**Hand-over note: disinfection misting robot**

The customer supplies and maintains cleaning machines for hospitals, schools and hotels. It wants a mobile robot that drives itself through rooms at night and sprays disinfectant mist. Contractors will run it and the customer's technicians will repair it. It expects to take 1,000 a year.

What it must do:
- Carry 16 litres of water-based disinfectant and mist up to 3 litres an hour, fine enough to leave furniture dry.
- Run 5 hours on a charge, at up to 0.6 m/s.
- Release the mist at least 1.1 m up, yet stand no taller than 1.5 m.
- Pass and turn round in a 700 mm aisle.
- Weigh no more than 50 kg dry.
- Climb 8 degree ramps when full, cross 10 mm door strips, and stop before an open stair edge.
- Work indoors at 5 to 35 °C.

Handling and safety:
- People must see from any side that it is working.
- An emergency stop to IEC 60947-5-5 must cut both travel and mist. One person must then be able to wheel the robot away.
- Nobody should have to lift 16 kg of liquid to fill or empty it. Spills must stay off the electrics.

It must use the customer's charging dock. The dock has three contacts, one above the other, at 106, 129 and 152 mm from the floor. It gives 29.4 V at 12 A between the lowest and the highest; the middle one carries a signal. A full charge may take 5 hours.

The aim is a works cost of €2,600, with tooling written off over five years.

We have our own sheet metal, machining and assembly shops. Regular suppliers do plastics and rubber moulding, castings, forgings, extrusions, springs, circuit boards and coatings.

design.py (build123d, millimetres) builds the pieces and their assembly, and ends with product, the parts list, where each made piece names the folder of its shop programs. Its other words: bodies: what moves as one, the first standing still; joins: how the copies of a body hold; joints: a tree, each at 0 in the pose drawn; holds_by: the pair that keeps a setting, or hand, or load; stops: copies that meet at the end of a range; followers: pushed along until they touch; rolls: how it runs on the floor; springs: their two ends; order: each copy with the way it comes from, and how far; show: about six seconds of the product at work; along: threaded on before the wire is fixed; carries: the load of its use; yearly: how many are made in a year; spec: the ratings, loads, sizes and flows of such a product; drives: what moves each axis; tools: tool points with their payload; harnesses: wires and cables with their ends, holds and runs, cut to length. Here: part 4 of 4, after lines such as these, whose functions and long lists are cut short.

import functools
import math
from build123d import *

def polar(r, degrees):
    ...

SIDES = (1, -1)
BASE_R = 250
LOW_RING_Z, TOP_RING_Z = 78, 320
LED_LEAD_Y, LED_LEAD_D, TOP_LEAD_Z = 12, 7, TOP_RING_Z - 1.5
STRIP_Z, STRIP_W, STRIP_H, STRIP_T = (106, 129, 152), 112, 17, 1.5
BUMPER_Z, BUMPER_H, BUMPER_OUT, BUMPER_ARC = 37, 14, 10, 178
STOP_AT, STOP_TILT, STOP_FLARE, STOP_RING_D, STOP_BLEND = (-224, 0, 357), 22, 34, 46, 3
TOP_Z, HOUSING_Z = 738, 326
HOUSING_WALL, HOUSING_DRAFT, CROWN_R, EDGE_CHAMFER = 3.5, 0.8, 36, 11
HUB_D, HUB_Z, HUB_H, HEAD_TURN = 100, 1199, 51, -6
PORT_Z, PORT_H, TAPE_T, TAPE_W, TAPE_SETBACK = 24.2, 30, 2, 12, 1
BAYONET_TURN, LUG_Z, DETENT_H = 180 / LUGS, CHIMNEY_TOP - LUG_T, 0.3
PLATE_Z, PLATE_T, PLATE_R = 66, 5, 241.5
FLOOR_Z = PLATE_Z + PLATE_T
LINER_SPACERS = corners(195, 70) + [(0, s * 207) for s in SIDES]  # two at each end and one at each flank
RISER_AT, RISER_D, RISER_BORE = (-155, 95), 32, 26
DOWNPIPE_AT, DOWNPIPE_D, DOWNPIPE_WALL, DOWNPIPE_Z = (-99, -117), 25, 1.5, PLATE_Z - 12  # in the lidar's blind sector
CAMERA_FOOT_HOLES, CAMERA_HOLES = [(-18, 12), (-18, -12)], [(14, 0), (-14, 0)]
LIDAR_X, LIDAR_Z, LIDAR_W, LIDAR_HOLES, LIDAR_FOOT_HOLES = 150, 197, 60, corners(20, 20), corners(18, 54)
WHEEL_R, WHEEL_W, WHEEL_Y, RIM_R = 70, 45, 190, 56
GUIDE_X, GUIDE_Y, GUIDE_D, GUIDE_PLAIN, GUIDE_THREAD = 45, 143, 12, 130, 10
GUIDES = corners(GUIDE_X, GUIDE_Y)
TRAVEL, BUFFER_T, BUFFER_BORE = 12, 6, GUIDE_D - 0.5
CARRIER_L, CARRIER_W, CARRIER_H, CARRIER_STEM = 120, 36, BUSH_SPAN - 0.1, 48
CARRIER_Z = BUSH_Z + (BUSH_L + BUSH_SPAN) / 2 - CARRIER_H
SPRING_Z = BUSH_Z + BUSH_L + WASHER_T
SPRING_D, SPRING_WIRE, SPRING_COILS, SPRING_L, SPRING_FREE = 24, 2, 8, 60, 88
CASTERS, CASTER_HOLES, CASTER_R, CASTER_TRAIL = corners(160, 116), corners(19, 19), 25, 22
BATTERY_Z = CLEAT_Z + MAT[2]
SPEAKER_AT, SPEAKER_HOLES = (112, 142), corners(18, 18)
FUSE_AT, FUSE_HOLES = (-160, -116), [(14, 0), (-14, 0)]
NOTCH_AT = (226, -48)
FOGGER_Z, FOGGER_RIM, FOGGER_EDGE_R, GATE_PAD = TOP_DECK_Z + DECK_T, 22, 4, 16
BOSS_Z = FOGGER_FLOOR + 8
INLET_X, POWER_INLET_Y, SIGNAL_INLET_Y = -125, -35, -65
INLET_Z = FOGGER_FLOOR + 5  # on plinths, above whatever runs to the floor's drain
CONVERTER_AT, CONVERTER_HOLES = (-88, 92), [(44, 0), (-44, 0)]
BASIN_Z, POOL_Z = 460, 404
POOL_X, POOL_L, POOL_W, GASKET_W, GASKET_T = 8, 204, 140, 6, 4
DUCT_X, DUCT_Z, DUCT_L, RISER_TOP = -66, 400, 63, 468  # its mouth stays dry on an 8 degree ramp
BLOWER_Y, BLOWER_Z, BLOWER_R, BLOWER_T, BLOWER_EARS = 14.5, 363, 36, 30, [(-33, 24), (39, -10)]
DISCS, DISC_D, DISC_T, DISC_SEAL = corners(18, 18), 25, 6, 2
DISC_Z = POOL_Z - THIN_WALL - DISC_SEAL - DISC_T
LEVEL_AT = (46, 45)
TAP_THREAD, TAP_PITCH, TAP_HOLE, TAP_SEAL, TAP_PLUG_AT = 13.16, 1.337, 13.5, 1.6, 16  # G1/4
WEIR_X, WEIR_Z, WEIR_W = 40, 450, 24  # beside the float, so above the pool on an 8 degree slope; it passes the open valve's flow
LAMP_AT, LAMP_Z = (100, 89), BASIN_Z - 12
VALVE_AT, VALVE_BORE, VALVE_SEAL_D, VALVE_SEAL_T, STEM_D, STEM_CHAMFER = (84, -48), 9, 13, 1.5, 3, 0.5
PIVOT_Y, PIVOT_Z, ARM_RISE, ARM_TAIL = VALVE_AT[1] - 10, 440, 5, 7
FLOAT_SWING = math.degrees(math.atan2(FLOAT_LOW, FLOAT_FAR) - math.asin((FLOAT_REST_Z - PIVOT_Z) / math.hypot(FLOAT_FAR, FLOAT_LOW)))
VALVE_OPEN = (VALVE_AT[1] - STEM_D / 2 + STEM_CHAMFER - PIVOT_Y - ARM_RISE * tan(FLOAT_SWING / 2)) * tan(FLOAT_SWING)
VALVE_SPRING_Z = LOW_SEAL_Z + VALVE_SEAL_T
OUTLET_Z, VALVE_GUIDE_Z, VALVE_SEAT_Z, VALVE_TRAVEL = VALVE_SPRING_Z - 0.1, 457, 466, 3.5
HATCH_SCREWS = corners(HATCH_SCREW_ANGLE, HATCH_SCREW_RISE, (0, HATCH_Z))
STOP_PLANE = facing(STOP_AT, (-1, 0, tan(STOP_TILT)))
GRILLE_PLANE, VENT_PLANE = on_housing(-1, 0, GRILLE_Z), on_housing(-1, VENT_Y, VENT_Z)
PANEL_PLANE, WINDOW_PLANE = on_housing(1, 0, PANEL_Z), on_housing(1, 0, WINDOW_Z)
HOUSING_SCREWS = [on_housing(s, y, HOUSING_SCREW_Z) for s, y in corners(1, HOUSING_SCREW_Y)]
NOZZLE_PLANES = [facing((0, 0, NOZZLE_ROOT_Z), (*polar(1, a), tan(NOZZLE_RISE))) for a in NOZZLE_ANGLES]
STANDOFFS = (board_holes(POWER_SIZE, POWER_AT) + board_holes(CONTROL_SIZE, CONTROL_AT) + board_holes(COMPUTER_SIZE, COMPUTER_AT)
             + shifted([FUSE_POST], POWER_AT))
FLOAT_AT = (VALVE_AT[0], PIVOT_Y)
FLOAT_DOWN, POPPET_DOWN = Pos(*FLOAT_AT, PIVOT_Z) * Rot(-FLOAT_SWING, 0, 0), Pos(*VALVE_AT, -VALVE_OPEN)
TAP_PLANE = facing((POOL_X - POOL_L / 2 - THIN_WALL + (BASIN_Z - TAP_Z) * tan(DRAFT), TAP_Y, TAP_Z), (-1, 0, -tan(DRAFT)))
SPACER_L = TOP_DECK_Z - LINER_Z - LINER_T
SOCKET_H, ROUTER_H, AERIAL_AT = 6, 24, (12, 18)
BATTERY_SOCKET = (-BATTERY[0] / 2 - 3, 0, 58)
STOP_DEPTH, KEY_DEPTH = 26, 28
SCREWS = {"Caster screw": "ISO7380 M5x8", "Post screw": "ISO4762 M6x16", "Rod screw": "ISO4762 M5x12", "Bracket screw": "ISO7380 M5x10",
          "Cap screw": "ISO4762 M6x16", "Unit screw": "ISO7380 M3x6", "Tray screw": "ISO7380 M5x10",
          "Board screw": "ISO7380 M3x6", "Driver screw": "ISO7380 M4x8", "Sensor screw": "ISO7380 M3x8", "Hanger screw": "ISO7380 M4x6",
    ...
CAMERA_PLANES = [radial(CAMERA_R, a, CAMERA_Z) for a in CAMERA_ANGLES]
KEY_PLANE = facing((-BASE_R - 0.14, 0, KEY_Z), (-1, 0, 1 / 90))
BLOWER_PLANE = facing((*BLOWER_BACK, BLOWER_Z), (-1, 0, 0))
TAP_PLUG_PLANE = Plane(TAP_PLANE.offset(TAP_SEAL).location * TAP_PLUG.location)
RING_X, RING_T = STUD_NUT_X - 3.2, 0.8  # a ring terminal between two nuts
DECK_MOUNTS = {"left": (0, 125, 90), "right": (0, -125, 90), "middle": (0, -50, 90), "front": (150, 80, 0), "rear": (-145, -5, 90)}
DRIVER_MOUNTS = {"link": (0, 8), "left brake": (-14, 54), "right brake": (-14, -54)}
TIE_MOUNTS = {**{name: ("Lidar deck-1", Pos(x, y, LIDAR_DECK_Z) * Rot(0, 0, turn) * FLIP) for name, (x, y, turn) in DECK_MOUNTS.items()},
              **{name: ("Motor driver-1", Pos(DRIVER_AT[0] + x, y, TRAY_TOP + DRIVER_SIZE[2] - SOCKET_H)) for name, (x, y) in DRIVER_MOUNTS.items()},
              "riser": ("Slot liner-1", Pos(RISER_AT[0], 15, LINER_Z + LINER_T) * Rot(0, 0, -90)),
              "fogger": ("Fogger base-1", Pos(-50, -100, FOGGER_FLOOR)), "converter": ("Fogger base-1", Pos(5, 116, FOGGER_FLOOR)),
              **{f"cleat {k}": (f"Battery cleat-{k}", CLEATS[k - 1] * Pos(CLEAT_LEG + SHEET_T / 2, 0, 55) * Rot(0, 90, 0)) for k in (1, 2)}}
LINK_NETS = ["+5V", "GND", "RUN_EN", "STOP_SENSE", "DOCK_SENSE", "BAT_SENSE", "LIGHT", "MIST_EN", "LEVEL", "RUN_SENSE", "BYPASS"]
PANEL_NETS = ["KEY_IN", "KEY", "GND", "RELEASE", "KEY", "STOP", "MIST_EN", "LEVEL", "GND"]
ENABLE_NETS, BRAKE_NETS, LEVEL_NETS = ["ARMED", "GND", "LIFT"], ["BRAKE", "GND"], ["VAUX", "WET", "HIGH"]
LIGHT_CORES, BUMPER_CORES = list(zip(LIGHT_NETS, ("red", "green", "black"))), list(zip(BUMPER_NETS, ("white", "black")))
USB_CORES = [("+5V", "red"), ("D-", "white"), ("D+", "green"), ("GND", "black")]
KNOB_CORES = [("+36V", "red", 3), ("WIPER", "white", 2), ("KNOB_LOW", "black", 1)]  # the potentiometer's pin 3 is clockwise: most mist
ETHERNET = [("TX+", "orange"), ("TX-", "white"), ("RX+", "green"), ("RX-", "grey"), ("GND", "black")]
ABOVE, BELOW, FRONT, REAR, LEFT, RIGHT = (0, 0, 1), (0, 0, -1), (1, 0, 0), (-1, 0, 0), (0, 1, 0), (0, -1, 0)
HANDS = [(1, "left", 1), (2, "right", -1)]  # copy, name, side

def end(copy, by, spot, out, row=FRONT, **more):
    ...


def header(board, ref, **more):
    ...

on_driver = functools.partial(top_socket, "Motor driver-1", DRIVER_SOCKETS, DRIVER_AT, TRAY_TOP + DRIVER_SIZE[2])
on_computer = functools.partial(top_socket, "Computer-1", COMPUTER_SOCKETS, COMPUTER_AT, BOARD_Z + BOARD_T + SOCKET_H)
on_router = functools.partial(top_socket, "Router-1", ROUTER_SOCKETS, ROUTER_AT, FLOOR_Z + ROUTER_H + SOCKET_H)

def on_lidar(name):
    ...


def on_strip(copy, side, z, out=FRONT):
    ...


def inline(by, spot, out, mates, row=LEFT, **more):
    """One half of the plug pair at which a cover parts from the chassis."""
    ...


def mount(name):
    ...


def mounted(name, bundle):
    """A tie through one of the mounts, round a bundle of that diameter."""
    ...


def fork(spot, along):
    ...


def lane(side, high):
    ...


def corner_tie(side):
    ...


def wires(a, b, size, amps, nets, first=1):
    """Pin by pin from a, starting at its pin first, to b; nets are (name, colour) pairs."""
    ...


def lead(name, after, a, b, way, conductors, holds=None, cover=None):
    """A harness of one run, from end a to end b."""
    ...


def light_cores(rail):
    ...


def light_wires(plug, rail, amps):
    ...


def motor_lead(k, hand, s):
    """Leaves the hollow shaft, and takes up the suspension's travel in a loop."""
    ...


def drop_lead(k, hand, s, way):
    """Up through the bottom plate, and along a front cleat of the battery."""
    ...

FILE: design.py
def camera_lead(k, name, way):
    plane = CAMERA_PLANES[k - 1]
    cores = [[net, str(pin), str(pin), colour, 0.2] for pin, (net, colour) in enumerate(USB_CORES, 1)]
    return lead(f"{name} camera lead".capitalize(), "@sensor deck", end(f"Camera-{k}", "JST PH 4", plane.offset(-SOCKET_H).origin, -plane.z_dir, plane.x_dir),
                on_computer(f"{name} camera", keyed="labels"), way, {"kind": "4x0.08 USB cable", "d": 3, "cores": cores},
                {hold: mounted(hold, 3) for hold in way if isinstance(hold, str)})


def transducer_lead(k, disc, way):
    return lead(f"Transducer lead {k}", "Basin screw-1", header("Mist", f"J{k + 6}", keyed="alike, any socket serves"),
                end(f"Transducer-{disc}", "lead", (*DISCS[disc - 1], DISC_Z), BELOW, LEFT, pitch=2), way,
                wires("a", "b", "AWG24", 0.9, [("+36V", "red"), (f"DISC{k}", "yellow")]))


TRAY_FITTED = mount("link")
DOCK_NETS = [("GND", "black"), ("DOCK", "white"), ("CHG", "red")]
# The leads to these plug pairs are slack, so that a cover can be drawn off far enough to part them
DOCK_JOINT, SHELL_JOINT, BAND_JOINT = (176, -96, FLOOR_Z + 6), (172, -128, FLOOR_Z + 6), (-196, -68, FOGGER_Z + 6)
SUPPLIES = {"computer": ("+12V", 1.5), "lidar": ("+12V_AUX", 0.25), "router": ("+12V_AUX", 0.25)}
FOG_NETS, FOG_SIGNALS = [("GND", "black"), ("VFOG", "red")], [("MIST_EN", "violet"), ("LEVEL", "grey"), ("GND", "black")]

HARNESSES = [
    {"name": "Battery lead", "after": TRAY_FITTED,
     "ends": {"pack": end("Battery-1", "XT60", Vector(BATTERY_SOCKET) + Vector(0, 0, BATTERY_Z), REAR, LEFT),
              "fuse": end("Main fuse-1", "spade 6.3", (FUSE_AT[0] - 8, FUSE_AT[1], FLOOR_Z + 14), REAR, LEFT, pitch=10), "board": header("Power", "J1")},
     "holds": {"y": fork((-184, -108, 156), ABOVE)},
     "runs": [["pack", 140, [-184, -30, 129], [-184, -90, 130], "y"], ["fuse", 95, [-202, -116, 102], "y"],
              {"via": ["y", 110, [-192, -88, 216], "board"], "cover": "braid"}],
     "wires": [["GND", "pack.1", "board.1", "AWG12 silicone black", 19], ["PACK", "pack.2", "fuse.2", "AWG12 silicone red", 19],
               ["VBAT", "fuse.1", "board.2", "AWG12 silicone red", 19]]},
    lead("Drive supply", TRAY_FITTED, header("Power", "J2"), on_driver("supply"), [95, [-107, -44, 220]],
         wires("a", "b", "AWG16 silicone", 12, [("GND", "black"), ("VDRV", "red")])),
    lead("Enable lead", TRAY_FITTED, header("Power", "J10"), on_driver("enable"), [65, [-102, -42, 203]],
         wires("a", "b", "AWG26", 0.5, zip(ENABLE_NETS, ("blue", "black", "orange"))), cover="twisted"),
    *[motor_lead(*hand) for hand in HANDS],
    drop_lead(*HANDS[0], [150, [152, 42, 168], [130, -5, 184], [112, -18, 192]]),
    drop_lead(*HANDS[1], [110, [148, -54, 172], [118, -59, 192]]),
    {"name": "12 V loom", "after": TRAY_FITTED,
     "ends": {"board": header("Power", "J6"), "computer": on_computer("supply"), "lidar": on_lidar("supply"), "router": on_router("supply")},
     "holds": lane(1, 2.6),
     "runs": [["board", 80, [-120, 66, 192], [-116, 80, 174], "t1", 101, "t2", 81, "t3"], ["t2", 75, [20, 80, 178], [21, 66, 192], "computer"],
              ["t3", 140, [110, 76, 190], [92, 40, 217], "lidar"], ["t3", 150, [128, 76, 160], [170, 38, 138], "router"]],
     "wires": [w for k, (load, (rail, amps)) in enumerate(SUPPLIES.items())
               for w in wires("board", load, "AWG24", amps, [(rail, "yellow"), ("GND", "black")], 2 * k + 1)]},
    lead("Board link", TRAY_FITTED, header("Power", "J7"), header("Control", "J1"), [85, [-104, 8, 196], "t", 115, [0, 0, 194], [16, -26, 197]],
         wires("a", "b", "AWG26", 0.6, zip(LINK_NETS, ("red", "black", "brown", "orange", "white", "yellow", "green", "violet", "grey", "blue", "pink"))),
         {"t": mounted("link", 3.5)}),
    lead("CAN lead", TRAY_FITTED, header("Control", "J2"), on_driver("bus"), [135, [55, -62, 200], [0, -32, 213]],
         wires("a", "b", "AWG26", 0.05, [("CANH", "yellow"), ("CANL", "green"), ("GND", "black")]), cover="twisted"),
    lead("Serial lead", TRAY_FITTED, header("Control", "J3"), on_computer("serial"), [65, [70, -8, 196]],
         wires("a", "b", "AWG26", 0.05, [("TX>RX", "white"), ("RX>TX", "green"), ("GND", "black")])),
    lead("Router lead", TRAY_FITTED, on_computer("router"), on_router("data"), [140, [114, 29, 187], [160, 10, 150]],
         wires("a", "b", "AWG28", 0.05, ETHERNET), cover="twisted"),
    lead("Speaker lead", TRAY_FITTED, on_computer("speaker", keyed="red housing"), end("Speaker-1", "lead", (*SPEAKER_AT, FLOOR_Z + 20), ABOVE, pitch=2),
         [125, [84, 68, 198], [60, 100, 176], "t", 125, [122, 114, 158], [116, 138, 125]],
         wires("a", "b", "AWG26", 0.8, [("SPK+", "red"), ("SPK-", "black")]), corner_tie(1), "twisted"),
    lead("Dock lead", TRAY_FITTED, header("Power", "J4"), inline("MR30", DOCK_JOINT, REAR, "Contact lead.plug"),
         [125, [-166, -78, 210], [-135, -84, 174], "t1", 101, "t2", 81, "t3", 155, [126, -86, 156], [130, -95, 100]],
         wires("a", "b", "AWG16 silicone", 12, DOCK_NETS), lane(-1, 3.5), "sleeve"),
    lead("Front lead", TRAY_FITTED, header("Control", "J4", keyed="black housing"), inline("JST SM 5", SHELL_JOINT, REAR, "Shell lead.plug"),
         [135, [88, -64, 198], [58, -98, 178], "t", 155, [124, -112, 156], [128, -126, 98]],
         wires("a", "b", "AWG26", 0.4, BUMPER_CORES + LIGHT_CORES), corner_tie(-1), "sleeve"),
    lead("Lidar lead", "@sensor deck", on_computer("lidar"), on_lidar("data"), [60, [90, 2, 205]], wires("a", "b", "AWG28", 0.05, ETHERNET), cover="twisted"),
    camera_lead(1, "front", [135, [188, 22, 194], [190, 62, 212], "front", 105, [100, 72, 215]]),
    camera_lead(2, "left", [95, "left", 105, [20, 78, 217]]),
    camera_lead(3, "right", [95, "right", 77, "middle", 105, [26, -4, 214]]),
    {"name": "Riser loom", "after": "Deck screw-1",
     "ends": {"fog": header("Power", "J3"), "panel": header("Power", "J5"), "lights": header("Power", "J9", keyed="alike, either socket serves"),
              "power": end("Power inlet-1", "Mini-Fit 2", (INLET_X, POWER_INLET_Y, INLET_Z - 8), BELOW),
              "signal": end("Signal inlet-1", "Micro-Fit 2x2", (INLET_X, SIGNAL_INLET_Y, INLET_Z - 8), BELOW),
              "key": end("Key switch-1", "JST XH 4", KEY_PLANE.offset(-KEY_DEPTH).origin, -KEY_PLANE.z_dir, LEFT),
              "stop": end("Stop switch-1", "JST XH 2", STOP_PLANE.offset(-STOP_DEPTH).origin, -STOP_PLANE.z_dir, LEFT),
              "band": inline("JST SM 6", BAND_JOINT, LEFT, "Band lead.plug", FRONT)},
     "holds": {"low": fork((*RISER_AT, 224), ABOVE), "t": mounted("riser", 7.5), "deck": mounted("rear", 4.6),
               "rear": fork((-182, -24, 288), REAR)},
     "runs": [["fog", 85, [-149, -52, 217], "deck", 130, [-142, 45, 215], [-150, 82, 204], "low"], ["panel", 65, "low"], ["lights", 75, "low"],
              {"via": ["low", 150, [*RISER_AT, 275], [RISER_AT[0], 68, 300], "t"], "cover": "braid"},
              # Two loops let the fogger be lifted until its plugs are in reach
              ["t", 230, [-135, -10, 279], [-80, 5, 279], [-58, -22, 279], [-92, -38, 280], "power"],
              ["t", 250, [-145, -42, 278], [-85, -50, 277], [-62, -68, 278], [-92, -76, 281], "signal"],
              ["t", 55, "rear"], ["rear", 55, "key"], ["rear", 205, [-196, -14, 305], [-194, 14, 326], [-196, 60, 328], [-176, 45, 332], "stop"],
              ["rear", 90, [-202, -18, 304], [-199, -26, 326], "band"]],
     "wires": [*wires("fog", "power", "AWG18 silicone", 5.5, FOG_NETS), *wires("panel", "key", "AWG24", 0.5, zip(PANEL_NETS, ("red", "orange", "black", "white"))),
               *wires("panel", "stop", "AWG24", 0.1, zip(PANEL_NETS[4:], ("orange", "blue")), 5), *wires("panel", "signal", "AWG24", 0.05, FOG_SIGNALS, 7),
               *wires("lights", "band", "AWG26", 0.4, light_cores("+5V_TOP") * 2)]},
    {"name": "Band lead", "after": "Light strip-3",
     "ends": {"plug": inline("JST SM 6", BAND_JOINT, RIGHT, "Riser loom.band", FRONT, after="@band", fitted_in_place=True),
              "left": on_strip("Light strip-2", 1, TOP_LEAD_Z), "right": on_strip("Light strip-3", -1, TOP_LEAD_Z)},
     "holds": {"y": fork((-219, -48, 327), LEFT)},
     "runs": [["plug", 85, [-205, -98, 328], [-218, -80, 329], "y"], ["y", 85, [-220, 0, 321], "left"], ["y", 60, [-222, -20, 321], "right"]],
     "wires": light_wires("plug", "+5V_TOP", 0.4)},
    {"name": "Fogger loom", "after": "Base screw-1",
     "ends": {"power": end("Power inlet-1", "Mini-Fit 2", (INLET_X, POWER_INLET_Y, INLET_Z + 8), ABOVE),
              "signal": end("Signal inlet-1", "Micro-Fit 2x2", (INLET_X, SIGNAL_INLET_Y, INLET_Z + 8), ABOVE),
              "blower": end("Blower-1", "lead", BLOWER_PLANE.from_local_coords((*polar(BLOWER_R, -35), -BLOWER_T / 2)), RIGHT, pitch=1.5),
              "supply": header("Mist", "J1"), "control": header("Mist", "J2"), "fan": header("Mist", "J5")},
     "holds": {"t": mounted("fogger", 6), "y": fork((70, -104, 345), FRONT)},
     "runs": [["power", 138, [-112, -52, 368], [-88, -92, 340], "t"], ["signal", 108, [-116, -82, 360], "t"], ["blower", 115, [-68, -45, 338], [-80, -82, 334], "t"],
              {"via": ["t", 125, "y"], "cover": "braid"}, ["y", 70, [99, -90, 366], "supply"], ["y", 90, [120, -84, 360], "control"],
              ["y", 140, [134, -88, 352], [136, -54, 362], "fan"]],
     "wires": [*wires("power", "supply", "AWG18 silicone", 5.5, FOG_NETS), *wires("signal", "control", "AWG24", 0.05, FOG_SIGNALS),
               *wires("fan", "blower", "AWG26", 0.5, [("FAN", "red"), ("GND", "black")])]},
    lead("Converter lead", "Base screw-1", header("Mist", "J6"),
         end("Converter-1", "lead", (CONVERTER_AT[0] + 37, CONVERTER_AT[1] + 20, BOSS_Z + 14), FRONT, LEFT, pitch=3),
         [135, [90, 92, 368], [40, 116, 340], "t", 58],
         wires("a", "b", "AWG18 silicone", 5, [("+36V", "yellow"), ("GND", "black"), ("GND", "black"), ("VMIST", "red")]),
         {"t": mounted("converter", 5.6)}),
    transducer_lead(1, 4, [132, [0, -38, 380], [62, -57, 368]]),
    transducer_lead(2, 3, [90, [52, -20, 369]]),
    transducer_lead(3, 1, [90, [52, 17, 369]]),
    transducer_lead(4, 2, [130, [0, 36, 383], [62, 52, 368]]),
    lead("Level lead", "Basin screw-1", header("Mist", "J3"), end("Level switch-1", "lead", (*LEVEL_AT, POOL_Z - 11), BELOW, pitch=1.5),
         [110, [90, 37, 373]], wires("a", "b", "AWG26", 0.05, zip(LEVEL_NETS, ("black", "white", "red")))),
    lead("Knob lead", "Basin screw-1", header("Mist", "J4"),
         end("Potentiometer-1", "JST PH 3", PANEL_PLANE.from_local_coords((0, -8.5, -8)), -PANEL_PLANE.y_dir, LEFT),
         [180, [136, 34, 390], [150, 8, 440]],
         [[net, f"a.{k}", f"b.{pin}", f"AWG26 {colour}", 0.01] for k, (net, colour, pin) in enumerate(KNOB_CORES, 1)], cover="twisted"),
    lead("Lamp lead", "Basin screw-1", header("Mist", "J11"), end("Level lamp-1", "lead", (*LAMP_AT, LAMP_Z), BELOW, pitch=2.5),
         [130, [116, 76, 395]], wires("a", "b", "AWG26", 0.02, [("LAMP", "red"), ("GND", "black")]), cover="twisted"),
    {"name": "Contact lead", "after": "Charge nut-1",
     "ends": {"plug": inline("MR30", DOCK_JOINT, FRONT, "Dock lead.b", after="@front shell"),
              **{f"ring{k}": end(f"Charge nut-{k}", "ring M4", (RING_X, 0, z), RIGHT, REAR) for k, z in enumerate(STRIP_Z, 1)}},
     "holds": {"y": fork((222, -56, 140), (1, 1, 0))},
     "runs": [{"via": ["plug", 105, [207, -95, 96], [204, -80, 130], "y"], "cover": "sleeve"}, ["y", 70, "ring1"], ["y", 55, "ring2"], ["y", 55, "ring3"]],
     "wires": [[net, f"plug.{k}", f"ring{k}.1", f"AWG16 silicone {colour}", 12] for k, (net, colour) in enumerate(DOCK_NETS, 1)]},
    {"name": "Shell lead", "after": "Light strip-1",
     "ends": {"plug": inline("JST SM 5", SHELL_JOINT, FRONT, "Front lead.b", after="@front shell", fitted_in_place=True),
              "bumper": end("Bumper switch-1", "lead", (BASE_R, 0, BUMPER_Z), REAR, LEFT, pitch=1.2),
              "light": on_strip("Light strip-1", -1, LOW_RING_Z, REAR)},
     "holds": {"y": fork((222, -72, 84), LEFT)},
     "runs": [["plug", 80, [212, -108, 76], "y"], ["y", 75, [228, -30, 82], "light"],
              {"via": ["y", 115, [*NOTCH_AT, FLOOR_Z], [*NOTCH_AT, PLATE_Z - 10], [230, -16, 39], "bumper"], "cover": "sleeve"}],
     "wires": wires("plug", "bumper", "AWG26", 0.01, BUMPER_CORES) + wires("plug", "light", "AWG26", 0.4, LIGHT_CORES, 3)},
    {"name": "Rear light lead", "after": "@rear shell",  # plugged through the hatch
     "ends": {"lights": header("Power", "J8", fitted_in_place=True, keyed="alike, either socket serves"),
              "left": on_strip("Rear light strip-1", 1, LOW_RING_Z), "right": on_strip("Rear light strip-2", -1, LOW_RING_Z)},
     "holds": {"y": fork((-231, 22, 112), ABOVE)},
     "runs": [["left", 45, "y"], ["right", 60, [-232, 0, 86], "y"], {"via": ["y", 55, [-218, 34, 136], "lights"], "cover": "sleeve"}],
     "wires": light_wires("lights", "+5V_REAR", 0.2)},
]

# ---------------------------------------------------------------- Product

def each(name, first, last=None):
    """Names of copies: 1 to first, or first to last."""
    return [f"{name}-{k}" for k in (range(first, last + 1) if last else range(1, first + 1))]


def made(material, finish, *names):
    return {name: {"folder": name.lower().replace(" ", "_"), "material": material, "finish": finish} for name in names}


def unit(name, finish, grams, *threads, **more):
    return {"bought": name, "finish": finish, "grams": grams, **({"threads": list(threads)} if threads else {}), **more}


def thread(male, d, pitch, z0, z1, spot=(0, 0)):
    return {"male": male, "d": d, "pitch": pitch, "from": [*spot, z0], "to": [*spot, z1]}


def put(copies, way=None, travel=40):
    step = {"put": [copies] if isinstance(copies, str) else copies}
    return {**step, "from": list(way), "travel": travel} if way else step


def group(name, way, travel, *steps):
    """Builds a sub-assembly aside, and brings it in."""
    return [{"group": name, "steps": list(steps)}, put("@" + name, way, travel)]


HUB_MOTOR = "5.5 inch brushless hub motor 24 V 150 W with Hall sensors, 1024-line encoder and 4 N m spring-applied brake for 20 to 30 V"
CASTER = "swivel castor 50 mm, polyurethane wheel, 40 kg"
BLOWER = "high-speed blower fan 7530 with brushless motor, 24 V 12 W, 6000 rpm, 36 m3/h, 270 Pa"
STOP = "emergency stop switch 22 mm, 1 NC, 24 V 3 A, twist release"
KEY = "key switch 19 mm with lit ring, three positions, 24 V 2 A"
TAP = "drain tap G1/4 with 10 mm hose barb, PP, 8 mm bore"
POT = "potentiometer 16 mm, 5 kohm 0.5 W"
WHITE, BLACK = "#f4f4f2 plastic", "#1b1b1d plastic"

PIECES = {
    **made("ABS", WHITE, "Front shell", "Rear shell", "Hatch", "Band", "Shoulder", "Housing", "Fogger base", "Grille", "Knob", "Collar",
           "Hub", "Hub floor", "Socket", "Nozzle", "Duct", "Shroud"),
    **made("ABS", BLACK, "Lid", "Bezel", "Slot liner"),
    **made("PVC", WHITE, "Pipe", "Overflow tube"),
    **made("PVC", BLACK, "Downpipe"),
    **made("PP", "#e4e4e0 plastic", "Tank", "Basin", "Float", "Dip plate"),  # translucent, so that the level shows in the window
    **made("acrylic", "#6f8cff plastic", "Diffuser", "Rear diffuser"),
    **made("acrylic", BLACK, "Panel"),
    **made("acrylic", "#3c4248 clear plastic", "Level window"),
    **made("acetal (POM)", BLACK, "Riser"),
    **made("mild steel S235", "black paint", "Bottom plate", "Lidar deck", "Top deck"),
    **made("mild steel S235", "zinc steel", "Shell bracket", "Skirt bracket", "Shoulder bracket", "Axle cap"),
    **made("steel DC01", "zinc steel", "Camera bracket", "Lidar bracket", "Battery tray", "Battery cleat",
           "Equipment tray", "Blower bracket", "Drop bracket"),
    **made("free-cutting steel 11SMnPb30", "zinc steel", "Lower post", "Tray post"),
    **made("free-cutting steel 11SMnPb30", "black paint", "Upper post"),
    **made("hardened shaft steel", "chrome", "Guide"),
    **made("stainless steel 316", "stainless steel", "Disc clamp", "Float bracket", "Poppet"),
    **made("stainless steel 304", "stainless steel", "Valve spring"),
    **made("spring steel", "blackened steel", "Wheel spring"),
    **made("aluminium 6061-T6", "aluminium", "Carrier"),
    **made("aluminium 6063-T6", "aluminium", "Heat sink"),
    **made("brass C260", "nickel", "Charge strip"),
    **made("rubber EPDM", "black rubber", "Bumper", "Bump stop", "Droop stop", "Battery mat"),
    **made("foam", "black foam", "Battery pad", "Cleat pad"),  # self-adhesive EPDM sponge
    **made("silicone", "white rubber", "Valve seal"),
    **made("foam", "black foam", "Filter", "Basin gasket", "Float foam"),  # open-cell PU, semi-closed EPDM of 3 kPa, closed-cell PE
    **made("FR4", "green plastic", "Power board", "Control board", "Mist board"),
    **{name: {"bought": size, "finish": "stainless steel"} for name, size in {
        **SCREWS, "Seat washer": "ISO7089 M12", "Preload nut": "ISO4035 M10", "Standoff": "STANDOFF M3x10", "Charge stud": "STUD M4x16",
        "Charge nut": "ISO4032 M4", "Sink nut": "ISO4032 M3", "Cleat screw": "ISO4017 M5x10", "Blower nut": "ISO10511 M4", "Driver nut": "CLINCH M4",
        "Level nut": "ISO4035 M8", "Float pin": "ISO2338 3x40", "Valve clip": "DIN6799 2.3"}.items()},
    "Hatch insert": {"bought": "INSERT M3x4"},
    "Base insert": {"bought": "INSERT M3x4"},
    "Lap insert": {"bought": "INSERT M3x3"},
    "Tank insert": {"bought": "INSERT M4x6"},
    "Thumb screw": unit("knurled thumb screw DIN 464 M4x10", "stainless steel", 8, thread(True, 4, 0.7, 0, -10), material="stainless steel 304"),
    "Screw seal": unit("rubber sealing washer 4.2 x 9 x 1.5", "black rubber", 0.1, material="rubber FKM"),
    "Valve washer": unit("wide washer 3.2 x 12 x 1", "stainless steel", 0.8, material="stainless steel 316"),
    "Strainer": unit("push-on silicone strainer cap 26 mm with 0.2 mm stainless mesh", WHITE, 3, material="silicone"),
    "Bush": unit("linear ball bushing LM12LUU, sealed and greased", "steel", 80),

    "Circlip": unit("circlip DIN 471 21 x 1.2", "blackened steel", 1.4, material="spring steel", flexible=True),
    "Preload washer": unit("large washer ISO 7093 M10", "stainless steel", 12),
    "Guide washer": unit("thick washer DIN 7349 M5", "stainless steel", 2.4),
    "Disc seal": {"bought": "ORING 20x2.5", "material": "rubber FKM"},
    "Level seal": {"bought": "ORING 8x1.5", "material": "rubber FKM"},
    "Tap seal": {"bought": "ORING 14x2", "material": "rubber FKM"},
    "Hub stator": unit(HUB_MOTOR, "steel", 1650),
    "Hub rotor": unit(HUB_MOTOR, "aluminium", 1080),
    "Tyre": unit(HUB_MOTOR, "black rubber", 280),
    "Hub bearing inner": unit(HUB_MOTOR, "steel", 14),
    "Hub bearing outer": unit(HUB_MOTOR, "steel", 25),
    "Caster plate": unit(CASTER, "zinc steel", 85),
    "Caster fork": unit(CASTER, "zinc steel", 85),
    "Caster wheel": unit(CASTER, "grey plastic", 50),
    "Battery": unit("lithium-ion battery pack 7S 25.9 V 49 Ah with BMS protection and thermistor", "#2b4f8c paint", 7000),
    "Main fuse": unit("blade fuse 25 A 32 V in screw-down holder", BLACK, 25),
    "Motor driver": unit("dual hub servo driver 24 V 2 x 15 A, CAN, enable input, two brake outputs", "dark grey paint", 430),
    "Computer": unit("Pico-ITX computer 12 V 12 W, 32 GB, dual-band wireless, with heat sink", "#1f5a3a plastic", 140),
    "Router": unit("4G router 12 V 3 W", "dark grey paint", 120, thread(True, 6.35, 0.7, ROUTER_H, ROUTER_H + 6, AERIAL_AT)),
    "Aerial": unit("4G stub aerial, SMA", BLACK, 9, thread(False, 6.35, 0.7, 0, 7)),
    "Speaker": unit("loudspeaker 40 mm, 4 ohm 3 W", BLACK, 35),
    "Lidar": unit("time-of-flight lidar 905 nm, 25 m, 270 degrees, 12 V 3 W", BLACK, 190, *[thread(False, 3, 0.5, 0, 8, p) for p in LIDAR_HOLES]),
    "Camera": unit("USB camera with infrared ring, 5 V 1 W", "#6c6e72 plastic", 40, *[thread(False, 3, 0.5, 0, 8, p) for p in CAMERA_HOLES]),
    "Light strip": unit("addressable LED strip 8 mm, 5 V 2 W, self-adhesive", "#4a63ff plastic", 18),
    "Rear light strip": unit("addressable LED strip 8 mm, 5 V 1 W, self-adhesive", "#4a63ff plastic", 9),
    "Drop sensor": unit("miniature photoelectric sensor with background suppression, 100 mm, NPN, 5 V 0.1 W", BLACK, 6),
    "Bumper switch": unit("ribbon switch 6 mm, 24 V 0.1 A, with 8.2 kohm end resistor, self-adhesive", BLACK, 30),
    "Stop switch": unit(STOP, "#8d1f24 plastic", 25, thread(True, 22, 1, 0, -14)),
    "Stop button": unit(STOP, "#b3232b plastic", 6),
    "Stop nut": unit("panel nut M22x1", BLACK, 2, thread(False, 22, 1, 0, 4)),
    "Stop ring": unit("yellow legend ring 22 x 46", "#d9b92c plastic", 2),
    "Key switch": unit(KEY, "chrome", 30, thread(True, 19, 1, 0, -14)),
    "Key": unit(KEY, BLACK, 14),
    "Key nut": unit("panel nut M19x1", "chrome", 3, thread(False, 19, 1, 0, 3)),
    "Key ring": unit("split key ring 17 mm", "stainless steel", 0.3),
    "Spare key": unit("spare key", BLACK, 5),
    "Liner spacer": unit("hexagon spacer M4x45, male and female", "brass", 14, thread(False, 4, 0.7, 0, 10),
                         thread(True, 4, 0.7, SPACER_L, SPACER_L + 5)),
    "Tie mount": unit("self-adhesive cable tie mount 19 x 19", WHITE, 1),
    "Power inlet": unit("Mini-Fit panel coupler, 2 pins, 9 A", WHITE, 5),
    "Signal inlet": unit("Micro-Fit panel coupler, 4 pins", BLACK, 3),
    "Converter": unit("step-up converter 24 V to 36 V 4 A, potted", "aluminium", 270),
    "Transistor": unit("transistor BU406 TO-220", BLACK, 2),
    "Thermostat": unit("bimetal thermostat KSD-01F TO-220, opens at 75 C, 1 A", BLACK, 2),
    "Level lamp": unit("white LED 5 mm with leads, 3 V 20 mA", "clear", 0.4),
    "Blower": unit(BLOWER, BLACK, 65),
    "Impeller": unit(BLOWER, BLACK, 25),
    "Transducer": unit("ultrasonic mist transducer 25 mm, 1.7 MHz, 36 V 30 W, glazed", "stainless steel", 8),
    "Level switch": unit("two-level reed float switch M8, PP, 24 V 0.5 A", WHITE, 12, thread(True, 8, 1.25, 0, -11)),
    "Potentiometer": unit(POT, "zinc steel", 7, thread(True, 7, 0.75, -HOUSING_WALL, 4)),
    "Pot shaft": unit(POT, "aluminium", 2),
    "Pot nut": unit("panel nut M7x0.75", "zinc steel", 1, thread(False, 7, 0.75, 0, 2)),
    "Sealing tape": unit("self-adhesive closed-cell PE foam tape 12 x 2", "white foam", 0.6, material="foam"),
    "Lid seal": unit("self-adhesive soft EPDM foam tape 9 x 5", "black foam", 5, material="foam"),
    "Pin retainer": unit("push-on retainer 3 mm", "stainless steel", 0.2, material="stainless steel 316"),
    "Knob clip": unit("knob compression ring clip 9.3 mm", "blackened steel", 0.4, material="spring steel"),
    # With the grille off, a hose is pushed onto the barb and hung in a bucket; it is kept with the dock
    "Drain tap": unit(TAP, WHITE, 9, thread(True, TAP_THREAD, TAP_PITCH, 0, -9), material="PP"),
    "Tap plug": unit(TAP, "#2b4f8c plastic", 3, material="PP"),
    "Tap nut": unit("back nut G1/4", WHITE, 1, thread(False, TAP_THREAD, TAP_PITCH, 0, 4), material="PP"),
}


def wheel_steps(k, hand, side):
    motor = [f"Hub stator-{k}", f"Hub rotor-{k}", f"Tyre-{k}", *each("Hub bearing inner", 2 * k - 1, 2 * k), *each("Hub bearing outer", 2 * k - 1, 2 * k)]
    return group(f"{hand} drive", ABOVE, 200, put(f"Carrier-{k}"), put(each("Bush", 2 * k - 1, 2 * k), ABOVE, 60),
                 put(each("Circlip", 2 * k - 1, 2 * k), ABOVE), put(each("Circlip", 2 * k + 3, 2 * k + 4), BELOW), put(motor, BELOW, 130),
                 put(f"Axle cap-{k}", BELOW, 70), put(each("Cap screw", 4 * k - 3, 4 * k), BELOW, 80))


def camera_steps(k, plane):
    return group(f"camera {k}", BELOW, 70, put(f"Camera bracket-{k}"), put(f"Camera-{k}", plane.z_dir),
                 put(each("Sensor screw", 2 * k + 3, 2 * k + 4), -plane.z_dir), put(f"Bezel-{k}", plane.z_dir))


def drop_steps(k, hand, side):
    inward = (0, -side, 0)
    return group(f"{hand} drop sensor", BELOW, 40, put(f"Drop bracket-{k}"), put(f"Drop sensor-{k}", inward),
                 put(each("Drop screw", 2 * k - 1, 2 * k), inward))


def cleat_steps(k):
    return group(f"cleat {k}", ABOVE, 180, put(f"Battery cleat-{k}"), put(f"Cleat pad-{k}", BELOW),
                 put(f"Battery pad-{k + 4}", REAR if k < 3 else FRONT))


def ring_steps(names, first, *ways):
    return [put(f"{name}-{k}", way, 260) for name in names for k, way in enumerate(ways, first)]


ORDER = [
    put("Bottom plate-1"),
    put(each("Lower post", 4) + each("Guide", 4) + each("Tray post", 4) + each("Shell bracket", 4), ABOVE),
    put(each("Skirt bracket", 4) + each("Guide washer", 4), BELOW, 70),
    put(each("Post screw", 4) + each("Rod screw", 8) + each("Bracket screw", 9, 12), BELOW, 90),
    *[put([f"Caster plate-{k}", f"Caster fork-{k}", f"Caster wheel-{k}"], BELOW) for k in range(1, 5)],
    *[step for hand in HANDS for step in drop_steps(*hand)],
    put(each("Caster screw", 16) + each("Unit screw", 9, 12), BELOW, 80),
    put(each("Bracket screw", 8) + each("Droop stop", 4), ABOVE, 180),
    *[step for hand in HANDS for step in wheel_steps(*hand)],
    *[put(copies, ABOVE, 130) for copies in (each("Seat washer", 4), each("Bump stop", 4), each("Wheel spring", 4), each("Preload washer", 4),
                                             each("Preload nut", 4), each("Preload nut", 5, 8))],
    *group("battery tray", ABOVE, 180, put("Battery tray-1"), put(each("Battery mat", 2), ABOVE), put(each("Battery pad", 2), RIGHT),
           put(each("Battery pad", 3, 4), LEFT)),
    put("Battery-1", ABOVE, 180),
    *[step for k in range(1, 5) for step in cleat_steps(k)],
    put(each("Cleat screw", 4), ABOVE, 180),
    put([mount("cleat 1"), mount("cleat 2")], FRONT),
    *[put(copies, ABOVE, 180) for copies in (["Router-1", "Speaker-1", "Main fuse-1"], each("Unit screw", 8), "Aerial-1")],
    *group("tray", ABOVE, 100, put("Equipment tray-1"), put(each("Standoff", len(STANDOFFS)) + each("Driver nut", 4), BELOW)),
    *[put(copies, ABOVE, 100) for copies in (each("Tray screw", 4), ["Power board-1", "Control board-1", "Computer-1", "Motor driver-1"],
                                             each("Board screw", len(STANDOFFS)) + each("Driver screw", 4), [mount(name) for name in DRIVER_MOUNTS])],
    *group("sensor deck", ABOVE, 100, put("Lidar deck-1"),
           *group("lidar", BELOW, 80, put("Lidar bracket-1"), put("Lidar-1", ABOVE, 60), put(each("Sensor screw", 4), BELOW)),
           *[step for k, plane in enumerate(CAMERA_PLANES, 1) for step in camera_steps(k, plane)],
           put(each("Hanger screw", 10) + [mount(name) for name in DECK_MOUNTS], BELOW, 80)),
    put(each("Guide screw", 4) + each("Post stud", 4) + ["Riser-1"], ABOVE, 60),  # the carriers hold the guides in line meanwhile
    put(each("Upper post", 4), ABOVE, 60),
    *group("top deck", ABOVE, 70, put("Top deck-1"), put(each("Liner spacer", len(LINER_SPACERS)), BELOW),
           *group("liner", BELOW, 40, put("Slot liner-1"), put(mount("riser"), ABOVE)), put(each("Liner screw", len(LINER_SPACERS)), BELOW),
           put(each("Shoulder bracket", 2), ABOVE), put(each("Foot screw", 6), ABOVE, 80)),
    put(each("Deck screw", 4), ABOVE, 80),
    put("Downpipe-1", ABOVE, 340),
    *group("band", ABOVE, 130, put("Band-1"), put(["Key switch-1", "Key-1"], KEY_PLANE.z_dir), put("Key nut-1", -KEY_PLANE.z_dir),
           *ring_steps(("Light strip", "Diffuser"), 2, LEFT, RIGHT)),
    put(each("Band screw", 4), ABOVE, 80),
    *group("shoulder", ABOVE, 80, put("Shoulder-1"), put("Stop ring-1", STOP_PLANE.z_dir), put(["Stop switch-1", "Stop button-1"], STOP_PLANE.z_dir, 60),
           put("Stop nut-1", -STOP_PLANE.z_dir)),
    *group("fogger", ABOVE, 100, put("Fogger base-1"),
           *[put(f"Base insert-{k}", plane.z_dir) for k, plane in enumerate(HOUSING_SCREWS, 1)],
           put(["Power inlet-1", "Signal inlet-1", "Converter-1", mount("fogger"), mount("converter")], ABOVE, 150),
           *group("mist board", ABOVE, 150, put("Mist board-1"), put("Heat sink-1", ABOVE), put(each("Transistor", 4) + ["Thermostat-1"], ABOVE),
                  put(each("Sink screw", 5), ABOVE), put(each("Sink nut", 5), BELOW)),
           *group("blower", ABOVE, 150, put("Blower bracket-1"), put(["Blower-1", "Impeller-1"], FRONT), put(each("Blower screw", 2), FRONT, 50),
                  put(each("Blower nut", 2), REAR)),
           put("Shroud-1", ABOVE, 150), put(each("Base screw", 10), ABOVE, 150), put("Duct-1", ABOVE, 80),
           *group("basin", ABOVE, 150, put("Basin-1"), put("Dip plate-1", ABOVE, 60), put("Tap seal-1", TAP_PLANE.z_dir, 60),
                  put(["Drain tap-1", "Tap plug-1"], TAP_PLANE.z_dir, 60), {"put": ["Tap nut-1"], "path": [TAP_PLANE.z_dir * -5.2, [0, 0, 75]]},
                  put(each("Disc seal", 4), BELOW), put(each("Transducer", 4), BELOW),
                  put("Disc clamp-1", BELOW), put(each("Clamp screw", 9), BELOW), put("Level seal-1", ABOVE, 80), put("Level switch-1", ABOVE, 80),
                  put("Level nut-1", BELOW), put("Float bracket-1", ABOVE, 70), put(each("Float screw", 2), ABOVE, 70),
                  *group("float", ABOVE, 60, put("Float-1"), *[put(copy, -Plane(FLOAT_DOWN).z_dir) for copy in each("Float foam", 2)]),
                  {"put": ["Float pin-1"], "path": [[-42, 0, 0], [0, 0, 50]]},
                  *[{"put": [f"Pin retainer-{k}"], "path": [[3.5 * s, 0, 0], [0, 0, 50]]} for k, s in enumerate(SIDES, 1)],
                  put("Basin gasket-1", ABOVE), put(["Overflow tube-1", "Level lamp-1"], BELOW)),
           put(each("Screw seal", 4), ABOVE), put(each("Basin screw", 4), ABOVE),
           *group("housing", ABOVE, 170, put("Housing-1"), put("Level window-1", -WINDOW_PLANE.z_dir), put("Panel-1", PANEL_PLANE.z_dir),
                  put(["Potentiometer-1", "Pot shaft-1"], -PANEL_PLANE.z_dir), put("Pot nut-1", PANEL_PLANE.z_dir),
                  *group("knob", PANEL_PLANE.z_dir, 40, put("Knob-1"), put("Knob clip-1", -PANEL_PLANE.z_dir))),
           *[put(f"Housing screw-{k}", plane.z_dir) for k, plane in enumerate(HOUSING_SCREWS, 1)]),
    put(each("Shoulder screw", 2), LEFT, 90),
    put(each("Shoulder screw", 3, 4), RIGHT, 90),
    *group("front shell", FRONT, 280, put("Front shell-1"), put("Lap insert-1", LEFT), put("Lap insert-2", RIGHT),
           *[step for k in (1, 2, 3) for step in group(f"contact {k}", FRONT, 40, put(f"Charge strip-{k}"), put(f"Charge stud-{k}", FRONT))],
           put(each("Charge nut", 3), REAR), put(each("Charge nut", 4, 6), REAR),
           put("Bumper switch-1", FRONT, 260), put("Bumper-1", FRONT, 260), *ring_steps(("Light strip", "Diffuser"), 1, FRONT)),
    put(each("Shell screw", 8), FRONT, 160),
    *group("rear shell", REAR, 300, put("Rear shell-1"),
           *[put(f"Hatch insert-{k}", (*polar(1, 180 + a), 0)) for k, (a, _) in enumerate(HATCH_SCREWS, 1)],
           *ring_steps(("Rear light strip", "Rear diffuser"), 1, (-1, 1, 0), (-1, -1, 0))),
    put(each("Shell screw", 9, 12), REAR, 160),
    put("Lap screw-1", LEFT),
    put("Lap screw-2", RIGHT),
    put("Hatch-1", REAR),
    *[put(f"Hatch screw-{k}", (*polar(1, 180 + a), 0)) for k, (a, _) in enumerate(HATCH_SCREWS, 1)],
    *group("tank", ABOVE, 310, put("Tank-1"), put("Tank insert-1", BELOW),
           *group("poppet", ABOVE, 310, put("Poppet-1"), put("Valve seal-1", BELOW)),
           put("Valve spring-1", BELOW), put("Valve seal-2", BELOW), put("Valve washer-1", BELOW), put("Valve clip-1", REAR, 15),
           put("Strainer-1", ABOVE, 310)),
    *[{"put": [copy], "path": [[0, 0, -12], [-80, 0, 0]]} for copy in ("Screw seal-5", "Thumb screw-1")],  # through the grille's opening
    *group("grille", GRILLE_PLANE.z_dir, 40, put("Grille-1"), put("Filter-1", -GRILLE_PLANE.z_dir)),
    *group("lid", ABOVE, 40, put("Lid-1"), {"put": ["Lid seal-1"], "in_place": "wound"}),
    {"group": "mast", "steps": [put("Collar-1"), *group("pipe", ABOVE, 40, put("Pipe-1"),
                                                        *[{"put": [copy], "in_place": "wound"} for copy in each("Sealing tape", 2)])]},
    {**put("@mast", ABOVE), "turn": {"at": [0, 0, TOP_Z], "axis": ABOVE, "angle": BAYONET_TURN}},
    *group("head", ABOVE, 40, put("Hub floor-1"), put("Hub-1", ABOVE),
           *[put(f"{name}-{k}", plane.z_dir.rotate(Axis.Z, HEAD_TURN)) for name in ("Socket", "Nozzle") for k, plane in enumerate(NOZZLE_PLANES, 1)]),
    put("Spare key-1", REAR),
    {"put": ["Key ring-1"], "in_place": "opened"},
]

product = {
    "name": "Misting disinfection robot",
    "yearly": 1000,
    "pieces": PIECES,
    "bodies": {
        "chassis": ["Bottom plate-1"],
        **{f"{hand} carrier": [f"Carrier-{k}", f"Axle cap-{k}", f"Hub stator-{k}", *each("Bush", 2 * k - 1, 2 * k),
                               *each("Circlip", 2 * k - 1, 2 * k), *each("Circlip", 2 * k + 3, 2 * k + 4), *each("Seat washer", 2 * k - 1, 2 * k),
                               *each("Hub bearing inner", 2 * k - 1, 2 * k), *each("Cap screw", 4 * k - 3, 4 * k)] for k, hand, _ in HANDS},
        **{f"{hand} wheel": [f"Hub rotor-{k}", f"Tyre-{k}", *each("Hub bearing outer", 2 * k - 1, 2 * k)] for k, hand, _ in HANDS},
        **{f"caster fork {k}": [f"Caster fork-{k}"] for k in range(1, 5)},
        **{f"caster wheel {k}": [f"Caster wheel-{k}"] for k in range(1, 5)},
        "impeller": ["Impeller-1"],
        "float": ["Float-1", *each("Float foam", 2), "Float pin-1", *each("Pin retainer", 2)],
        "poppet": ["Poppet-1", *each("Valve seal", 2), "Valve washer-1", "Valve clip-1"],
        "tap plug": ["Tap plug-1"],
        "knob": ["Knob-1", "Knob clip-1", "Pot shaft-1"],
        "stop button": ["Stop button-1"],
        "key": ["Key-1", "Key ring-1", "Spare key-1"],  # ring and spare key dangle
    },
    "joins": [
        *[[f"Circlip-{k + lower}", f"Bush-{k}", "snap"] for k in range(1, 5) for lower in (0, 4)],
        *[[f"{name} stop-{k}", f"Guide-{k}", "press"] for name in ("Bump", "Droop") for k in range(1, 5)],
        *[[copy, "Equipment tray-1", "press"] for copy in each("Standoff", len(STANDOFFS)) + each("Driver nut", 4)],  # self-clinching
        *[[f"Bezel-{k}", f"Camera-{k}", "glue"] for k in (1, 2, 3)],
        *[[f"Charge stud-{k}", f"Charge strip-{k}", "press"] for k in (1, 2, 3)],
        *[[mount(name), host, "glue"] for name, (host, _) in TIE_MOUNTS.items()],
        *[[copy, "Rear shell-1", "press"] for copy in each("Hatch insert", 4)],  # knurled and melted in
        *[[copy, "Fogger base-1", "press"] for copy in each("Base insert", 4)],  # knurled and melted in
        *[[copy, "Front shell-1", "press"] for copy in each("Lap insert", 2)],  # knurled and melted in
        ["Tank insert-1", "Tank-1", "press"],  # knurled and melted in
        *[[copy, "Battery tray-1", "glue"] for copy in each("Battery mat", 2) + each("Battery pad", 4)],
        *[[copy, f"Battery cleat-{k}", "glue"] for k in range(1, 5) for copy in (f"Battery pad-{k + 4}", f"Cleat pad-{k}")],
        *[[f"{kind} inlet-1", "Fogger base-1", "snap"] for kind in ("Power", "Signal")],
        *[[f"Light strip-{k}", other, "glue"] for k in (1, 2, 3) for other in ("Band-1" if k > 1 else "Front shell-1", f"Diffuser-{k}")],
        *[[f"Rear light strip-{k}", other, "glue"] for k in (1, 2) for other in ("Rear shell-1", f"Rear diffuser-{k}")],
        ["Bumper switch-1", "Front shell-1", "glue"], ["Bumper-1", "Front shell-1", "glue"],
        ["Key ring-1", "Key-1", "linked"], ["Spare key-1", "Key ring-1", "linked"],
        ["Fogger base-1", "Top deck-1", "rests"], ["Lid-1", "Tank-1", "rests"],
        *[[copy, "Mist board-1", "solder"] for copy in each("Transistor", 4) + ["Thermostat-1"]],
        ["Downpipe-1", "Bottom plate-1", "glue"], ["Overflow tube-1", "Basin-1", "press"], ["Level lamp-1", "Basin-1", "press"],
        ["Duct-1", "Blower-1", "glue"], *[[copy, "Float-1", "press"] for copy in each("Float foam", 2) + ["Float pin-1"]],
        *[[copy, "Float pin-1", "press"] for copy in each("Pin retainer", 2)],  # its teeth bite the pin
        *[[copy, "Poppet-1", "press"] for copy in each("Valve seal", 2)], ["Strainer-1", "Tank-1", "press"], ["Dip plate-1", "Basin-1", "weld"],
        ["Level window-1", "Housing-1", "glue"], ["Panel-1", "Housing-1", "glue"],
        ["Knob-1", "Pot shaft-1", "press"], ["Knob clip-1", "Knob-1", "clamp"],
        ["Grille-1", "Housing-1", "snap"], ["Filter-1", "Grille-1", "press"],
        ["Lid seal-1", "Lid-1", "glue"], ["Lid seal-1", "Tank-1", "press"],  # foam grips here, in the collar and in the head, and lets go by hand
        ["Collar-1", "Tank-1", "snap"], *[[copy, "Pipe-1", "glue"] for copy in each("Sealing tape", 2)], ["Sealing tape-2", "Collar-1", "press"],
        ["Hub floor-1", "Sealing tape-1", "press"], ["Hub-1", "Hub floor-1", "glue"],
        *[[f"Socket-{k}", other, "glue"] for k in range(1, 5) for other in ("Hub-1", f"Nozzle-{k}")],
    ],
    "joints": [
        *[{"name": f"{hand} suspension", "type": "slide", "on": "chassis", "moves": f"{hand} carrier",
           "at": [GUIDE_X, s * GUIDE_Y, CARRIER_Z + CARRIER_H / 2], "axis": ABOVE, "range": [-TRAVEL, TRAVEL]} for _, hand, s in HANDS],
        *[{"name": f"{hand} wheel", "type": "hinge", "on": f"{hand} carrier", "moves": f"{hand} wheel",
           "at": [0, s * WHEEL_Y, WHEEL_R], "axis": LEFT} for _, hand, s in HANDS],
        *[{"name": f"caster swivel {k}", "type": "hinge", "on": "chassis", "moves": f"caster fork {k}",
           "at": [x, y, PLATE_Z - 10], "axis": ABOVE} for k, (x, y) in enumerate(CASTERS, 1)],
        *[{"name": f"caster wheel {k}", "type": "hinge", "on": f"caster fork {k}", "moves": f"caster wheel {k}",
           "at": [x - CASTER_TRAIL, y, CASTER_R], "axis": LEFT} for k, (x, y) in enumerate(CASTERS, 1)],
        {"name": "blower", "type": "hinge", "on": "chassis", "moves": "impeller", "at": BLOWER_PLANE.offset(-8).origin, "axis": REAR},
        {"name": "float", "type": "hinge", "on": "chassis", "moves": "float", "at": [*FLOAT_AT, PIVOT_Z], "axis": FRONT,
         "range": [0, FLOAT_SWING], "holds_by": "load"},
        {"name": "valve", "type": "slide", "on": "chassis", "moves": "poppet", "at": [*VALVE_AT, BASIN_Z + 3], "axis": ABOVE,
         "range": [VALVE_OPEN - VALVE_TRAVEL, VALVE_OPEN]},
        {"name": "drain tap", "type": "hinge", "on": "chassis", "moves": "tap plug", "at": TAP_PLUG_PLANE.origin, "axis": TAP_PLUG_PLANE.z_dir,
         "range": [0, 90]},
        {"name": "mist knob", "type": "hinge", "on": "chassis", "moves": "knob", "at": PANEL_PLANE.origin, "axis": -PANEL_PLANE.z_dir, "range": [-135, 135]},
        {"name": "stop button", "type": "slide", "on": "chassis", "moves": "stop button", "at": STOP_AT, "axis": -STOP_PLANE.z_dir, "range": [0, 4]},
        # The lock's own detent holds it
        {"name": "key", "type": "hinge", "on": "chassis", "moves": "key", "at": KEY_PLANE.origin, "axis": -KEY_PLANE.z_dir, "range": [-90, 0],
         "holds_by": ["Key switch-1", "Key-1"]},
    ],
    "stops": [
        *[{"joint": f"{hand} suspension", "at": -TRAVEL, "between": [f"Bush-{2 * k}", f"Droop stop-{2 * k}"]} for k, hand, _ in HANDS],
        *[{"joint": f"{hand} suspension", "at": TRAVEL, "between": [f"Seat washer-{2 * k}", f"Bump stop-{2 * k}"]} for k, hand, _ in HANDS],
        {"joint": "float", "at": 0, "between": ["Float-1", "Basin-1"]},
        {"joint": "valve", "at": VALVE_OPEN, "between": ["Valve seal-2", "Tank-1"]},
    ],
    "followers": [{"joint": "valve", "between": ["Poppet-1", "Float-1"], "toward": -1}],
    "springs": [
        *[{"copy": f"Wheel spring-{k}", "from": ["left carrier" if y > 0 else "right carrier", [x, y, SPRING_Z]],
           "to": ["chassis", [x, y, SPRING_Z + SPRING_L]]} for k, (x, y) in enumerate(GUIDES, 1)],
        {"copy": "Valve spring-1", "from": ["poppet", [*VALVE_AT, VALVE_SPRING_Z - VALVE_OPEN]], "to": ["chassis", [*VALVE_AT, VALVE_GUIDE_Z]]},
    ],
    "drives": [
        # The speed is the controller's limit, 0.6 m/s
        *[{"joint": f"{hand} wheel", "by": [f"Hub stator-{k}", f"Hub rotor-{k}"], "rated": 5, "peak": 10, "speed": 492, "brake": True}
          for k, hand, _ in HANDS],
        {"joint": "blower", "by": ["Blower-1", "Impeller-1"], "rated": 0.012, "peak": 0.024, "speed": 36000},
    ],
    "tools": [{"on": "Tank-1", "at": [0, 0, 590], "payload_kg": 16}],
    "rolls": {"along": FRONT, "wheels": [*[[f"{hand} wheel", f"Tyre-{k}"] for k, hand, _ in HANDS],
                                         *[[f"caster wheel {k}", f"Caster wheel-{k}"] for k in range(1, 5)]]},
    "carries": [{"on": ["Tank-1"], "newtons": 160}],
    "harnesses": HARNESSES,
    "order": ORDER,
    "show": [
        {"light": True, "seconds": 0.5},
        {"move": {"mist knob": 135, "blower": 720, "float": FLOAT_SWING}, "seconds": 1},
        {"move": {"roll": 600, "blower": 2160, "float": FLOAT_SWING / 2}, "seconds": 1.5},
        {"move": {"left suspension": 10, "right suspension": 10, "blower": 2520}, "seconds": 0.4},
        {"move": {"left suspension": 0, "right suspension": 0, "blower": 2880}, "seconds": 0.4},
        {"move": {"roll": 540, "blower": 3240, **{f"caster swivel {k}": 180 for k in range(1, 5)}}, "seconds": 0.5},
        {"move": {"roll": 0, "blower": 4320, "mist knob": 0, "float": FLOAT_SWING}, "seconds": 1.3},
        {"move": {"stop button": 4}, "seconds": 0.4},
    ],
    "spec": {"grams": 50000, "size": [None, 2 * (BASE_R + BUMPER_OUT), 1275], "volts": 25.9, "watts": 200, "run_hours": 5,
             "flows": [{"of": "air", "bar": 0.001, "in": [DUCT_X, 0, DUCT_Z + 20], "out": [0, 0, HUB_Z + PORT_Z], "bore": 10},
                       {"of": "water", "bar": 0.03, "in": [*VALVE_AT, VALVE_SEAT_Z + 10], "out": [VALVE_AT[0] + 9, VALVE_AT[1], OUTLET_Z + 2],
                        "open": {"float": 0, "valve": 0}, "shut": {"float": FLOAT_SWING, "valve": VALVE_OPEN}},
                       {"of": "water", "bar": 0.003, "in": TAP_PLANE.offset(-5).origin, "out": TAP_PLANE.offset(47).origin,
                        "open": {"drain tap": 90}, "shut": {"drain tap": 0}, "bore": 7},
                       {"of": "water", "bar": 0.001, "in": [WEIR_X, POOL_W / 2, POOL_Z + 5], "out": [*DOWNPIPE_AT, DOWNPIPE_Z + 4], "bore": 5}]},
}
